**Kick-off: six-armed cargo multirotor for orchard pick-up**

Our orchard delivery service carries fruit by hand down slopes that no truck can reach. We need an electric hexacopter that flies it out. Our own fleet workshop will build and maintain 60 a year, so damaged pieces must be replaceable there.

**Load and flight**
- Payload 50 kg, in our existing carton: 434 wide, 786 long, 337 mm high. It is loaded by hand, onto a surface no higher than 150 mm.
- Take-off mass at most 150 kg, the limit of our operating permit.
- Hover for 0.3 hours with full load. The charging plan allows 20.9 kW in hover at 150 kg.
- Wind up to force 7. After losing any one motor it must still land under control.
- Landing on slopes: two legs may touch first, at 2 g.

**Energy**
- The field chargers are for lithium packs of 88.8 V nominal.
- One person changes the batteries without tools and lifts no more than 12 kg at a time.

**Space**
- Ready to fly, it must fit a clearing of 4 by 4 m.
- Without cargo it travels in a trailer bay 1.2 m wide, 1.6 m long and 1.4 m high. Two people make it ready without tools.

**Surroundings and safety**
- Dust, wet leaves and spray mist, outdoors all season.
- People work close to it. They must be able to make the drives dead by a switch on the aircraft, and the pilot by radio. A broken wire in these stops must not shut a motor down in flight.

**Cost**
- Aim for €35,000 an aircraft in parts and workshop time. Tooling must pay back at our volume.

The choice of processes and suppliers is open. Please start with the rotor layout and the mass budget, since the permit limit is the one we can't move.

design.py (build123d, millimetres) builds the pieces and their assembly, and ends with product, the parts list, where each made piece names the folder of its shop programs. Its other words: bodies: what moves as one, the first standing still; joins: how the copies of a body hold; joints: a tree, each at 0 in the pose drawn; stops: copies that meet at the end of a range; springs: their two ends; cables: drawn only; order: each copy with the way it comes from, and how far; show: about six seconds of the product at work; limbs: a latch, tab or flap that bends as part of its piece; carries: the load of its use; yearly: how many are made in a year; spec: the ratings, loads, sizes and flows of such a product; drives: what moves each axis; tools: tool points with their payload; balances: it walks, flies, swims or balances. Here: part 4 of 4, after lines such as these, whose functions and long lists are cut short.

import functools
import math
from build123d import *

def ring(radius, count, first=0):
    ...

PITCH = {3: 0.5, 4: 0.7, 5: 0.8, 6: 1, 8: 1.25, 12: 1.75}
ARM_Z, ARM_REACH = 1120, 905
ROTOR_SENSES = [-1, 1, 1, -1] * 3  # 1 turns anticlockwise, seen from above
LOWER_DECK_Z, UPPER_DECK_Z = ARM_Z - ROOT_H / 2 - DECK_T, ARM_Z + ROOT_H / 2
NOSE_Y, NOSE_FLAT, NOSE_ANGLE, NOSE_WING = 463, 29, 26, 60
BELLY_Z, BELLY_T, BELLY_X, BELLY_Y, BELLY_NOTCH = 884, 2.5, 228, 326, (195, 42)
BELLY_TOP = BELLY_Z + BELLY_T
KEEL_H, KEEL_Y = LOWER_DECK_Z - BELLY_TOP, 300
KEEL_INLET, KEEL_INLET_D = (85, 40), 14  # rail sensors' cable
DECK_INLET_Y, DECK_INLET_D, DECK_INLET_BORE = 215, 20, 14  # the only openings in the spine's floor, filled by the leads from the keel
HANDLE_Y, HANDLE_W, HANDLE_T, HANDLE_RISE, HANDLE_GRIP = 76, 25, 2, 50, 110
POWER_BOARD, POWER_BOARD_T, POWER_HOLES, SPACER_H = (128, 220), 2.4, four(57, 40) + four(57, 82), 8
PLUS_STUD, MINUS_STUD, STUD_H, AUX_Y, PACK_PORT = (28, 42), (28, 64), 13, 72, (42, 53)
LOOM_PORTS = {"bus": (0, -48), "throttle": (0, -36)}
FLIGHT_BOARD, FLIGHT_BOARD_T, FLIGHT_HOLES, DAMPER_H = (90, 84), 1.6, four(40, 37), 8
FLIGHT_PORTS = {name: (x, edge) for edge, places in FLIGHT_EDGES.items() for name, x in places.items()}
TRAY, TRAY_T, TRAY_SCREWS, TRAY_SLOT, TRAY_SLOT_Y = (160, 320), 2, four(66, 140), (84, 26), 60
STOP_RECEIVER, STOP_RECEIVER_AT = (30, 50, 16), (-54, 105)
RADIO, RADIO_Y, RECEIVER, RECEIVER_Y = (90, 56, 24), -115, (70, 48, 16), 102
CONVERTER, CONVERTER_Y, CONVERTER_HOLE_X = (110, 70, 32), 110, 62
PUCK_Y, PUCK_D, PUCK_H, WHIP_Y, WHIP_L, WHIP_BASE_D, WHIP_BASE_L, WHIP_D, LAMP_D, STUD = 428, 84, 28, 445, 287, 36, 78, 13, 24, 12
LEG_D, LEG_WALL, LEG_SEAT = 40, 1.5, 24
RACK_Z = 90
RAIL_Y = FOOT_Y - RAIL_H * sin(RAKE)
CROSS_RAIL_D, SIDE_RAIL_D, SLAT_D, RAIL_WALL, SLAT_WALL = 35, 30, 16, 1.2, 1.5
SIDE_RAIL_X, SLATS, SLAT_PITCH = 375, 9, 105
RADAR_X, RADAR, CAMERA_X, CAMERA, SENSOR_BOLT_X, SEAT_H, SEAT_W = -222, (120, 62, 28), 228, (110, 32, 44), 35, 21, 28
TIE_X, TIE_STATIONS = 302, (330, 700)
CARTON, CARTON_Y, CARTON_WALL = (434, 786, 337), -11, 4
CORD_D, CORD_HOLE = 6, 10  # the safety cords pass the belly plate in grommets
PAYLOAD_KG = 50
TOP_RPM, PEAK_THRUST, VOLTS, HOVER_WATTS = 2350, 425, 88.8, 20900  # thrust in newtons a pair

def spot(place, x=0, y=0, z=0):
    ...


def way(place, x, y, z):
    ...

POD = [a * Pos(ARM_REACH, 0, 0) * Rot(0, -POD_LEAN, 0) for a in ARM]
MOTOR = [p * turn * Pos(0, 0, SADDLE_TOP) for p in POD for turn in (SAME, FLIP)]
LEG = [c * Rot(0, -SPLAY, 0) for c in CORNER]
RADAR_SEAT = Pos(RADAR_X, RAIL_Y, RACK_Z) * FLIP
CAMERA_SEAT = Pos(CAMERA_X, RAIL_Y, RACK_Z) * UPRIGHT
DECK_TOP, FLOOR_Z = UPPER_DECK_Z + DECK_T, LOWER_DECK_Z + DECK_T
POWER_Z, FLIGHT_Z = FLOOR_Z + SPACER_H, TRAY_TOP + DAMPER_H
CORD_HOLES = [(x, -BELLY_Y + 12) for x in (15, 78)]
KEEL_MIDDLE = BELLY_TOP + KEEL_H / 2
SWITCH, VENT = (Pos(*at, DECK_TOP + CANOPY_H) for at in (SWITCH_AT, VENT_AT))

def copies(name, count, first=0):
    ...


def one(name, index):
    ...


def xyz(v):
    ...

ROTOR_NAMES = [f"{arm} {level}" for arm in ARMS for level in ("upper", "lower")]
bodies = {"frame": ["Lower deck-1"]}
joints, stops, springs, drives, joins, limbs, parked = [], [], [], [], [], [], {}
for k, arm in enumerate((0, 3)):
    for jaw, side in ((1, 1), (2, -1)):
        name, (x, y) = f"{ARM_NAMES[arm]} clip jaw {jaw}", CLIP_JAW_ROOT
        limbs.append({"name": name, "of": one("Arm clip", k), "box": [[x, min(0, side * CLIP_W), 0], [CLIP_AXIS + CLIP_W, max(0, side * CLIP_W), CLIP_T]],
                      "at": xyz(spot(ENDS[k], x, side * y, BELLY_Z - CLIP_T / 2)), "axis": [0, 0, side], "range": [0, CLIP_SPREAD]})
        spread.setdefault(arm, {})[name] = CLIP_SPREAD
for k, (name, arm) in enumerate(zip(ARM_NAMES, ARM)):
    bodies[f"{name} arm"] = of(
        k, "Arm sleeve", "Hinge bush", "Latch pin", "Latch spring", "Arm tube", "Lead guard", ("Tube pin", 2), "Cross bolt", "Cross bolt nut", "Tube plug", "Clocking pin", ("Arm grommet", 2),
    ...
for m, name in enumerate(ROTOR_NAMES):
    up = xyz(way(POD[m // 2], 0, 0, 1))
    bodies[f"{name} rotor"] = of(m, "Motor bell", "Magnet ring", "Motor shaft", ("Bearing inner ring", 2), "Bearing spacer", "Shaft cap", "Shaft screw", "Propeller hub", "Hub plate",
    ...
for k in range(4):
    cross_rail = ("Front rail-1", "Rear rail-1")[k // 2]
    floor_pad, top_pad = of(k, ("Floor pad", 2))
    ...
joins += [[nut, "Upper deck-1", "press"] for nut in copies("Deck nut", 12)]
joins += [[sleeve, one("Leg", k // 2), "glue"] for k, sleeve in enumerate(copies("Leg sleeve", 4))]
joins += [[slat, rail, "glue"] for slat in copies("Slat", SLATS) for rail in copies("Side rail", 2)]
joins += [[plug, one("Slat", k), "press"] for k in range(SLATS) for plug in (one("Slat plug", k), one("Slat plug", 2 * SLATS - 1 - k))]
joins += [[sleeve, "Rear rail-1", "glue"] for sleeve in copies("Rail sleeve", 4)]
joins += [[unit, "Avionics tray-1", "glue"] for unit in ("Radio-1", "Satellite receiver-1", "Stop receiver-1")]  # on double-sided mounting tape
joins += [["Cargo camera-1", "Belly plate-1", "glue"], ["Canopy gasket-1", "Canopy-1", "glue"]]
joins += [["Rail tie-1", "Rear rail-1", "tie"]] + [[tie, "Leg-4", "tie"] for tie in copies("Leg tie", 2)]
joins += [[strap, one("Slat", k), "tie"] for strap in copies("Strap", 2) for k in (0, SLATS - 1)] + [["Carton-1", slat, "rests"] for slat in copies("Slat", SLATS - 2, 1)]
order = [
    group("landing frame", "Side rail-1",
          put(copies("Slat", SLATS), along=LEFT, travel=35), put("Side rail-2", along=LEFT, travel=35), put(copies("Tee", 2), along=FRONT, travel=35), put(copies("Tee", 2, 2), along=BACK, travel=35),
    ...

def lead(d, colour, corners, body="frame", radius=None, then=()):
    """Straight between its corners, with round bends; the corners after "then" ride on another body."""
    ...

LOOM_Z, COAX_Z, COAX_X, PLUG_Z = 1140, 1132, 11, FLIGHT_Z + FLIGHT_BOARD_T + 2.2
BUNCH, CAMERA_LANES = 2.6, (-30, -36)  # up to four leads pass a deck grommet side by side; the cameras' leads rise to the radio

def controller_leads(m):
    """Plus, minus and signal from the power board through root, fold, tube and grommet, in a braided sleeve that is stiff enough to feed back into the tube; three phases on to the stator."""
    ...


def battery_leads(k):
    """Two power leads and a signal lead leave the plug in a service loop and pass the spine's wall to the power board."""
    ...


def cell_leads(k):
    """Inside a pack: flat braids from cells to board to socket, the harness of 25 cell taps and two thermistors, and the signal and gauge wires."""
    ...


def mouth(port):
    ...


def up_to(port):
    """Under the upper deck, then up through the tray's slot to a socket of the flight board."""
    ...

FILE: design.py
def end_leads(edge, name):
    """The converter's two sides, the lamp and the satellite antenna of the front or the rear."""
    face, level, socket_z = edge * (CONVERTER_Y + CONVERTER[1] / 2), BELLY_TOP + 12, POWER_Z + POWER_BOARD_T + 11
    rise, receiver, inlet = TRAY_SLOT_Y + 7, RECEIVER_Y - RECEIVER[1] / 2, edge * (DECK_INLET_Y - BUNCH)
    return [
        lead(5, "red", [(0, edge * AUX_Y, socket_z), (0, edge * AUX_Y, socket_z + 17), (-BUNCH, inlet, socket_z + 17), (-BUNCH, inlet, level), (-BUNCH, face, level)]),
        lead(4, "black", [(17, face, level), (BUNCH, inlet, level), (BUNCH, inlet, LOOM_Z), *up_to(f"{name} supply")]),
        lead(3, "black", [(0, edge * (NOSE_Y - 12), ARM_Z), (0, edge * 400, ARM_Z), (FLIGHT_PORTS[f"{name} lamp"][0], edge * 300, LOOM_Z), *up_to(f"{name} lamp")]),
        lead(3, "black", [(0, edge * PUCK_Y, DECK_TOP - 12), (0, edge * PUCK_Y, COAX_Z), (-edge * COAX_X, edge * 380, COAX_Z), (-edge * COAX_X, rise, COAX_Z),
                          (-edge * COAX_X, rise, PLUG_Z), (-edge * COAX_X, receiver, PLUG_Z)])]


def up_to_radio(x):
    y = -TRAY_SLOT_Y - 7
    return [(x, y, LOOM_Z), (x, y, PLUG_Z), (x, RADIO_Y + RADIO[1] / 2, PLUG_Z)]


def loom(port):
    """From the power board up to the flight board."""
    (x, y), foot = LOOM_PORTS[port], POWER_Z + POWER_BOARD_T + 4
    (u, v, _), *rest = up_to(port)
    return lead(4, "black", [(x, y, foot), (x, y, foot + 12), (u, v, LOOM_Z + 6), *rest])


def sensor_lead(start, side, end):
    """From the rear rail up a leg, through the keel's grommet and the deck's."""
    x, z, riser = KEEL_INLET[0] + 2.2 * side, KEEL_MIDDLE + KEEL_INLET[1], (BUNCH * side, DECK_INLET_Y + BUNCH)
    leg_run = [spot(LEG[3], -LEG_D / 2 - 2.7, 2.2 * side, station) for station in (240, 1030)]
    return lead(4, "black", [*start, *leg_run, (x, KEEL_Y + 35, z), (x, KEEL_Y - 25 - 3 * side, z), (*riser, z), (*riser, LOOM_Z), *end])


RAIL_TOP = RACK_Z + CROSS_RAIL_D / 2 + 2.8
RADAR_LEAD = [spot(RADAR_SEAT, RADAR[0] / 2 + run, 0, SEAT_H + 4) for run in (0, 40)] + [(-80, RAIL_Y + 24, RACK_Z - 12), (-40, RAIL_Y + 22, RACK_Z + 16), (0, RAIL_Y, RAIL_TOP), (TIE_X + 30, RAIL_Y, RAIL_TOP)]
CAMERA_LEAD = [spot(CAMERA_SEAT, CAMERA[0] / 2 + run, 0, SEAT_H + 7) for run in (0, 40)]
CARTON_TOP, CARTON_FRONT = RACK_Z + SLAT_D / 2 + CARTON[2], CARTON_Y - CARTON[1] / 2

# Rails
#   88.8 V (100.8 V full, 80 V spent): four 24S 22 Ah batteries in parallel; 235 A in the hover, 650 A at the drives' peak on spent cells. That is 162 A
#     a pack, or 216 A with one out, through the pack's own 250 A switch and plug and two 16 mm2 leads to the power board
#   auxiliary, 3 A from each battery ahead of its switch, through a diode each: the front pair feeds the front converter and the rear pair the rear one
#   12 V, 10 A from each converter: fused apart on the flight board and joined by diodes; each other load has a resettable fuse of its own,
#     and those with leads outside the canopy hang on the front converter alone
#   5 V 3 A and 3.3 V 0.8 A: the step-down converter and the regulator of the flight board, for that board alone
# Loads and inputs
#   each motor: its own speed controller (20 A in the hover, 54 A peak; rotor angle from the back EMF), on three 4 mm phase leads
#   each speed controller: an 80 A fuse and an XT60 socket of the power board, on two 5 mm leads; its 3 mm lead has a throttle pulse wire of its own,
#     and the shared CAN pair for telemetry at 250 kbit/s (19 % load), which also stands in for a lost pulse
#   each battery: cell voltages, current and temperature on a second CAN bus, in its 5 mm signal lead with the auxiliary supply and the stop line
#   power board: twelve pulses on the throttle loom; both CAN pairs, the bus voltage and the stop line on the bus loom
#   radio, satellite receiver and radar altimeter (12 V): serial sockets of the flight board; a coaxial lead from the whip and from each satellite antenna
#   landing camera and cargo camera: an Ethernet lead each to the radio, which powers them and sends their pictures
#   lamps: 12 V, switched by a transistor of the flight board each
# Arming and stop
#   the bus and loose plugs are dead until the pilot arms by radio from outside the discs; the packs then precharge it and close, if all four are in and within 1 V
#   12 V on the stop line opens all four packs' switches in hardware. The latching arming switch puts it there while people work at the aircraft, and the
#     stop receiver on a signal from the pilot's or the loaders' stop button; a broken wire or lost plug stops no motor in flight
#   a resistor across each of these two contacts passes a small test current; if it falls, the packs report a break and refuse to arm
cables = [
    *[each for m in range(12) for each in controller_leads(m)],
    *[each for k in range(4) for each in battery_leads(k) + cell_leads(k)],
    *end_leads(-1, "front"), *end_leads(1, "rear"), *map(loom, LOOM_PORTS),
    lead(4, "black", [(0, 0, BELLY_TOP + 24), (0, 0, BELLY_TOP + 70), *((-BUNCH, -DECK_INLET_Y - BUNCH, z) for z in (BELLY_TOP + 70, LOOM_Z)), *up_to_radio(CAMERA_LANES[0])]),
    lead(3, "red", [*((STOP_RECEIVER_AT[0] + 9, STOP_RECEIVER_AT[1] - STOP_RECEIVER[1] / 2 - run, PLUG_Z) for run in (0, 10)), (mouth("stop receiver")[0], 52, PLUG_Z), mouth("stop receiver")]),
    lead(4, "black", [(mouth("radio")[0], RADIO_Y + RADIO[1] / 2, PLUG_Z), mouth("radio")]),
    lead(4, "black", [(mouth("receiver")[0], RECEIVER_Y - RECEIVER[1] / 2, PLUG_Z), mouth("receiver")]),
    lead(3, "red", [spot(SWITCH, z=-18), spot(SWITCH, z=-28), (mouth("switch")[0], 66, PLUG_Z + 8), (mouth("switch")[0], 46, PLUG_Z), mouth("switch")]),
    lead(3, "black", [(0, -WHIP_Y, LOWER_DECK_Z + 12), (0, -WHIP_Y, FLOOR_Z + 20), (-COAX_X, -300, FLOOR_Z + 20), (-COAX_X, -200, COAX_Z), (-COAX_X, -TRAY_SLOT_Y - 7, COAX_Z),
                      (-COAX_X, -TRAY_SLOT_Y - 7, PLUG_Z), (-COAX_X, RADIO_Y + RADIO[1] / 2, PLUG_Z)]),
    sensor_lead(RADAR_LEAD, 1, up_to("radar")), sensor_lead(CAMERA_LEAD, -1, [(CAMERA_LANES[1], 120, LOOM_Z), *up_to_radio(CAMERA_LANES[1])]),
    *[lead(CORD_D, "brown", [(x, y, BELLY_TOP), (x, y, BELLY_Z - 60), (sway, CARTON_FRONT + 50, CARTON_TOP + 190), (foot, CARTON_FRONT + 20, CARTON_TOP)], radius=200)
      for (x, y), sway, foot in zip(CORD_HOLES, (55, 92), (72, 100))],  # the cargo's safety cords, knotted above the belly plate and round a strap; the knots are left out
]


def made(material, finish, name):
    return name, {"folder": name.lower().replace(" ", "_"), "material": material, "finish": finish}


def bought(what, finish, material, grams, *threads, **more):
    return {"bought": what, "finish": finish, "material": material, "grams": grams, **({"threads": list(threads)} if threads else {}), **more}


def thread(male, m, start, end, at=(0, 0)):
    return {"male": male, "d": m, "pitch": PITCH[m], "from": [*at, start], "to": [*at, end]}


BLACK, SILVER, CARBON, GREY = "#17181b anodised", "aluminium", "#222428 anodised", "#3a3d42 anodised"
MADE = {
    ("aluminium 6061-T6", BLACK): ["Arm root", "Arm sleeve", "Motor saddle", "Controller clamp", "Motor base", "Leg socket", "Lower deck", "Upper deck",
                                   "Belly plate", "Avionics tray", "Keel side", "Keel end"],
    ("aluminium 6061-T6", CARBON): ["Leg", "Front rail", "Rear rail", "Tee"],
    ("aluminium 6061-T6", GREY): ["Corner"],
    ("aluminium 6061-T6", SILVER): ["Motor bell", "Bearing spacer"],
    ("aluminium 7075-T6", BLACK): ["Latch", "Propeller hub", "Hub plate", "Deck post", "Keel post", "Spine post", "Leg doubler", "Battery link"],
    ("aluminium 7075-T6", CARBON): ["Side rail", "Slat"],
    ("carbon fibre", "#16181c plastic"): ["Arm tube"],
    ("aluminium 5052-H32", BLACK): ["Spine wall"],
    ("aluminium 5052-H32", GREY): ["Nose wall"],
    ("aluminium 5052-H32", SILVER): ["Cell plate"],
    ("aluminium 5052-H32", "white paint"): ["Front plate", "Battery shell", "Battery back"],
    ("stainless steel 303", "stainless steel"): ["Shaft cap", "Blade sleeve", "Battery peg"],
    ("stainless steel 420", "stainless steel"): ["Hinge pin", "Motor shaft"],
    ("stainless steel 304", "stainless steel"): ["Latch spring"],
    ("PC-ABS V0", "#b5ada0 plastic"): ["Battery end"],
    ("PA12", "black plastic"): ["Canopy", "Sensor seat", "Arm clip", "Lead guard", "Peg cup"],
    ("foam", "black foam"): ["Floor pad", "Side pad", "End pad", "Canopy gasket"],
    ("rubber EPDM", "black rubber"): ["Cable grip"],
    ("rubber NR", "#b89c80 plastic"): ["Foot"],
    ("FR4", "green plastic"): ["Power board", "Flight board"],
}
STANDARD = {
    "ISO7380 M3x6": ["Flight board screw"], "ISO7380 M4x6": ["Battery screw", "Flange screw", "Handle screw"],
    "ISO7380 M4x8": ["Power board screw", "Tray screw"], "ISO7380 M4x10": ["Canopy screw"], "ISO7380 M4x12": ["Converter screw"], "ISO7380 M4x45": ["Sensor bolt"],
    "ISO7380 M5x8": ["Peg screw"], "ISO7380 M5x12": ["Motor screw"], "ISO7380 M5x20": ["Leg screw"], "ISO7380 M5x25": ["Clip screw"], "ISO7380 M5x50": ["Plate bolt"],
    "ISO7380 M6x12": ["Belly screw", "Upper root screw", "Lower root screw", "Shaft screw", "Post screw"], "ISO7380 M6x20": ["Doubler screw"], "ISO7380 M8x30": ["Blade bolt"],
    "ISO4762 M4x6": ["Roof stud"], "ISO4762 M4x12": ["Controller screw"], "ISO4762 M4x16": ["Clamp screw"], "ISO4762 M4x35": ["Hub screw"],
    "ISO4762 M5x30": ["Cross bolt"], "ISO4762 M5x50": ["Saddle bolt"],
    "CLINCH M4": ["Deck nut", "Battery nut"], "ISO7089 M4": ["Handle washer"], "ISO7089 M5": ["Clip washer"], "ISO10511 M3": ["Damper nut"], "ISO10511 M4": ["Converter nut", "Spacer nut"],
    "ISO7040 M5": ["Plate nut", "Clip nut", "Cross bolt nut"], "ISO4035 M12": ["Antenna nut", "Whip nut", "Lamp nut", "Switch nut", "Vent nut"],
    "ISO2338 4x8": ["Tube pin"], "ISO2338 4x35": ["Tail pin"], "ISO2338 4x40": ["Tee pin"], "ISO2338 4x45": ["Frame pin"],
    "ISO2338 5x20": ["Latch pin"], "ISO2338 5x60": ["Clocking pin"], "ISO2338 6x12": ["Root dowel"], "DIN6799 8": ["Hinge clip"],
}
MOTOR_KIT = "frameless brushless outrunner motor 110 x 30, 36 slots and 42 magnets, 34 rpm/V, 24S 4500 W"
SENSOR_THREADS = [thread(False, 4, 0, 9, at) for at in ring(SENSOR_BOLT_X, 2)]
pieces = {
    **dict(made(*key, name) for key, names in MADE.items() for name in names),
    **{name: {"bought": what} for what, names in STANDARD.items() for name in names},
    **{f"Blade {hand}": bought(f"carbon-fibre folding propeller blade 47 x 16.5 inch, {hand}, in balanced pairs", "#16181c plastic", "carbon fibre", 150) for hand in ("anticlockwise", "clockwise")},
    **{f"Bearing {name} ring": bought("ball bearing 6002-2RS, 15 x 32 x 9, sealed on both sides", "steel", "steel", grams) for name, grams in (("outer", 21), ("inner", 9))},
    "Stator": bought(MOTOR_KIT, "copper", "copper", 770),
    "Magnet ring": bought(MOTOR_KIT, "steel", "steel", 303),
    "Speed controller": bought("brushless speed controller 24S 110 V 80 A with 200 V switches, PWM and CAN, potted", "#e2e0da paint", "aluminium", 400),
    "Safety pin": bought("ball-lock pin 5 x 20 with lanyard", "stainless steel", "stainless steel", 12),
    "Hinge bush": bought("plain bearing bush 10 x 12 x 20, bronze with PTFE", "bronze", "bronze", 6),
    "Tube plug": bought("rubber tube end plug 50 x 2.5, recessed", "black rubber", "rubber", 10),
    "Slat plug": bought("rubber tube end plug 16 x 1.5", "black rubber", "rubber", 1),
    "Arm grommet": bought("split grommet 20 x 13", "black rubber", "rubber", 1),
    "Inlet grommet": bought("grommet 24 x 20", "black rubber", "rubber", 2),
    "Keel grommet": bought("grommet 14 x 11", "black rubber", "rubber", 1),
    "Deck grommet": bought("grommet 20 x 14", "black rubber", "rubber", 1),
    "Cord grommet": bought("grommet 10 x 6.5", "black rubber", "rubber", 1),
    "Cell stack": bought("lithium pouch cell stack 24S 88.8 V 22 Ah 10C, with tap harness", "#4d6fa8 plastic", "aluminium", 7900),
    "Battery board": bought("battery management board 24S 250 A with MOSFET switch, precharge, monitored stop input, 3 A auxiliary output, fuse, balancer, thermistors and CAN", "green plastic", "FR4", 220),
    "Battery socket": bought("battery socket 250 A, 2 power and 4 signal poles, panel mount", "black plastic", "PA6", 90),
    "Battery plug": bought("battery plug 250 A, 2 power and 4 signal poles, with side-entry hood and catch", "black plastic", "PA6", 70),
    "Battery gauge": bought("battery charge gauge with push button, panel mount", "black plastic", "ABS", 12),
    "Battery knob": bought("knurled thumb screw M6 x 12 with locking patch", BLACK, "aluminium", 10, thread(True, 6, 0, -12)),
    "Converter": bought("DC-DC converter 110 V to 12 V 120 W, wide input, potted", SILVER, "aluminium", 240),
    "Board spacer": bought("hexagon spacer M4 x 8, male and female", "brass", "brass", 3, thread(True, 4, 0, -8), thread(False, 4, SPACER_H, 1.5)),
    "Rail sleeve": bought("spacer sleeve 6 x 4.3 x 35", SILVER, "aluminium", 1.3),
    "Leg sleeve": bought("spacer sleeve 8 x 5.3 x 39.5", SILVER, "aluminium", 3),
    "Blade washer": bought("acetal thrust washer 12.2 x 28 x 1.6", "black plastic", "acetal (POM)", 1.1),
    "Blade shim": bought("acetal shim ring 20 x 28 x 1.55, from a set in steps of 0.05", "black plastic", "acetal (POM)", 0.7),
    "Friction washer": bought("rubber washer 12.2 x 18 x 2, NBR 70", "black rubber", "rubber", 0.3),
    "Deck bung": bought("blanking grommet 64 for sheet of 2.5", "black rubber", "rubber", 20),
    "Battery handle": bought(f"webbing carrying handle 25 x 2, eyelets {2 * HANDLE_Y} apart", "#2b2e33 plastic", "fabric", 12),
    "Damper": bought("vibration damper M3, 8 x 8, male and female", "steel", "steel", 2, thread(True, 3, 0, -6), thread(False, 3, DAMPER_H, 3)),  # rubber between steel ends
    "Radio": bought("data and video radio with LTE modem and two powered Ethernet ports 12 V 8 W", "#2b2e33 paint", "aluminium", 150),
    "Satellite receiver": bought("RTK satellite receiver with compass 12 V 1.5 W", "#2b2e33 paint", "aluminium", 60),
    "Stop receiver": bought("radio emergency stop receiver 12 V 0.5 W, with a resistor across its relay output and two guarded transmitters", "#c0281e plastic", "ABS", 25),
    "Canopy vent": bought("membrane vent plug M12", "black plastic", "PA6", 2, thread(True, STUD, 0, -10)),
    "Satellite antenna": bought("satellite antenna, stud M12", "white plastic", "ASA", 85, thread(True, STUD, 0, -12)),
    "Whip antenna": bought("whip antenna, stud M12", "#4a4744 plastic", "ASA", 90, thread(True, STUD, 0, 12)),
    "Lamp": bought("LED navigation lamp 12 V 2 W, stud M12", "white plastic", "PC", 12, thread(True, STUD, 0, -12)),
    "Arming switch": bought("sealed latching push button switch 12 V, bush M12, with a resistor across its contact", "red plastic", "PA6", 8, thread(True, STUD, 0, -12)),
    "Landing camera": bought("Ethernet landing camera with range sensor 12 V 2 W", "#8d9092 plastic", "ABS", 90, *SENSOR_THREADS),
    "Radar altimeter": bought("radar altimeter 12 V 2 W", "black plastic", "ABS", 130, *SENSOR_THREADS),
    "Cargo camera": bought("Ethernet camera 12 V 1.5 W", "black plastic", "ABS", 45),
    "Rail tie": bought("cable tie 200 x 7", "#d8d2cc plastic", "PA6", 2),
    "Leg tie": bought("cable tie 200 x 7", "black plastic", "PA6", 2),
    "Carton": bought("corrugated fruit carton", "#ecebe6 paint", "card", 1100, prop=True),
    "Strap": bought("cargo strap, webbing 30, with cam buckle", "#4a4946 plastic", "fabric", 70, flexible=True),
}

product = {
    "name": "Twelve-rotor cargo drone",
    "yearly": 60,
    "pieces": pieces, "bodies": bodies, "joins": joins, "joints": joints, "stops": stops, "springs": springs, "limbs": limbs,
    "drives": drives, "cables": cables, "order": order,
    "balances": True,
    "tools": [{"on": "Slat-5", "at": [0, 0, RACK_Z + SLAT_D / 2], "payload_kg": PAYLOAD_KG}],
    "carries": [{"on": copies("Slat", SLATS - 2, 1), "newtons": round(PAYLOAD_KG * 9.81)}],
    "show": [
        {"move": parked, "seconds": 1},
        {"move": dict.fromkeys(parked, 0), "seconds": 1},
        {"light": True, "seconds": 0.3},
        {"move": {f"{name} rotor": 180 * sense for name, sense in zip(ROTOR_NAMES, ROTOR_SENSES)}, "seconds": 1, "steady": True},
        {"move": {f"{name} rotor": 1440 * sense for name, sense in zip(ROTOR_NAMES, ROTOR_SENSES)}, "seconds": 3, "steady": True}],
    "spec": {
        "grams": 90000,
        "volts": VOLTS, "watts": HOVER_WATTS, "run_hours": 0.3,
        "loads": [{"on": one("Motor saddle", m), "newtons": PEAK_THRUST, "way": xyz(way(POD[m // 2], 0, 0, 1)), "at": xyz(spot(MOTOR[m]))} for m in (0, 2)]},
}
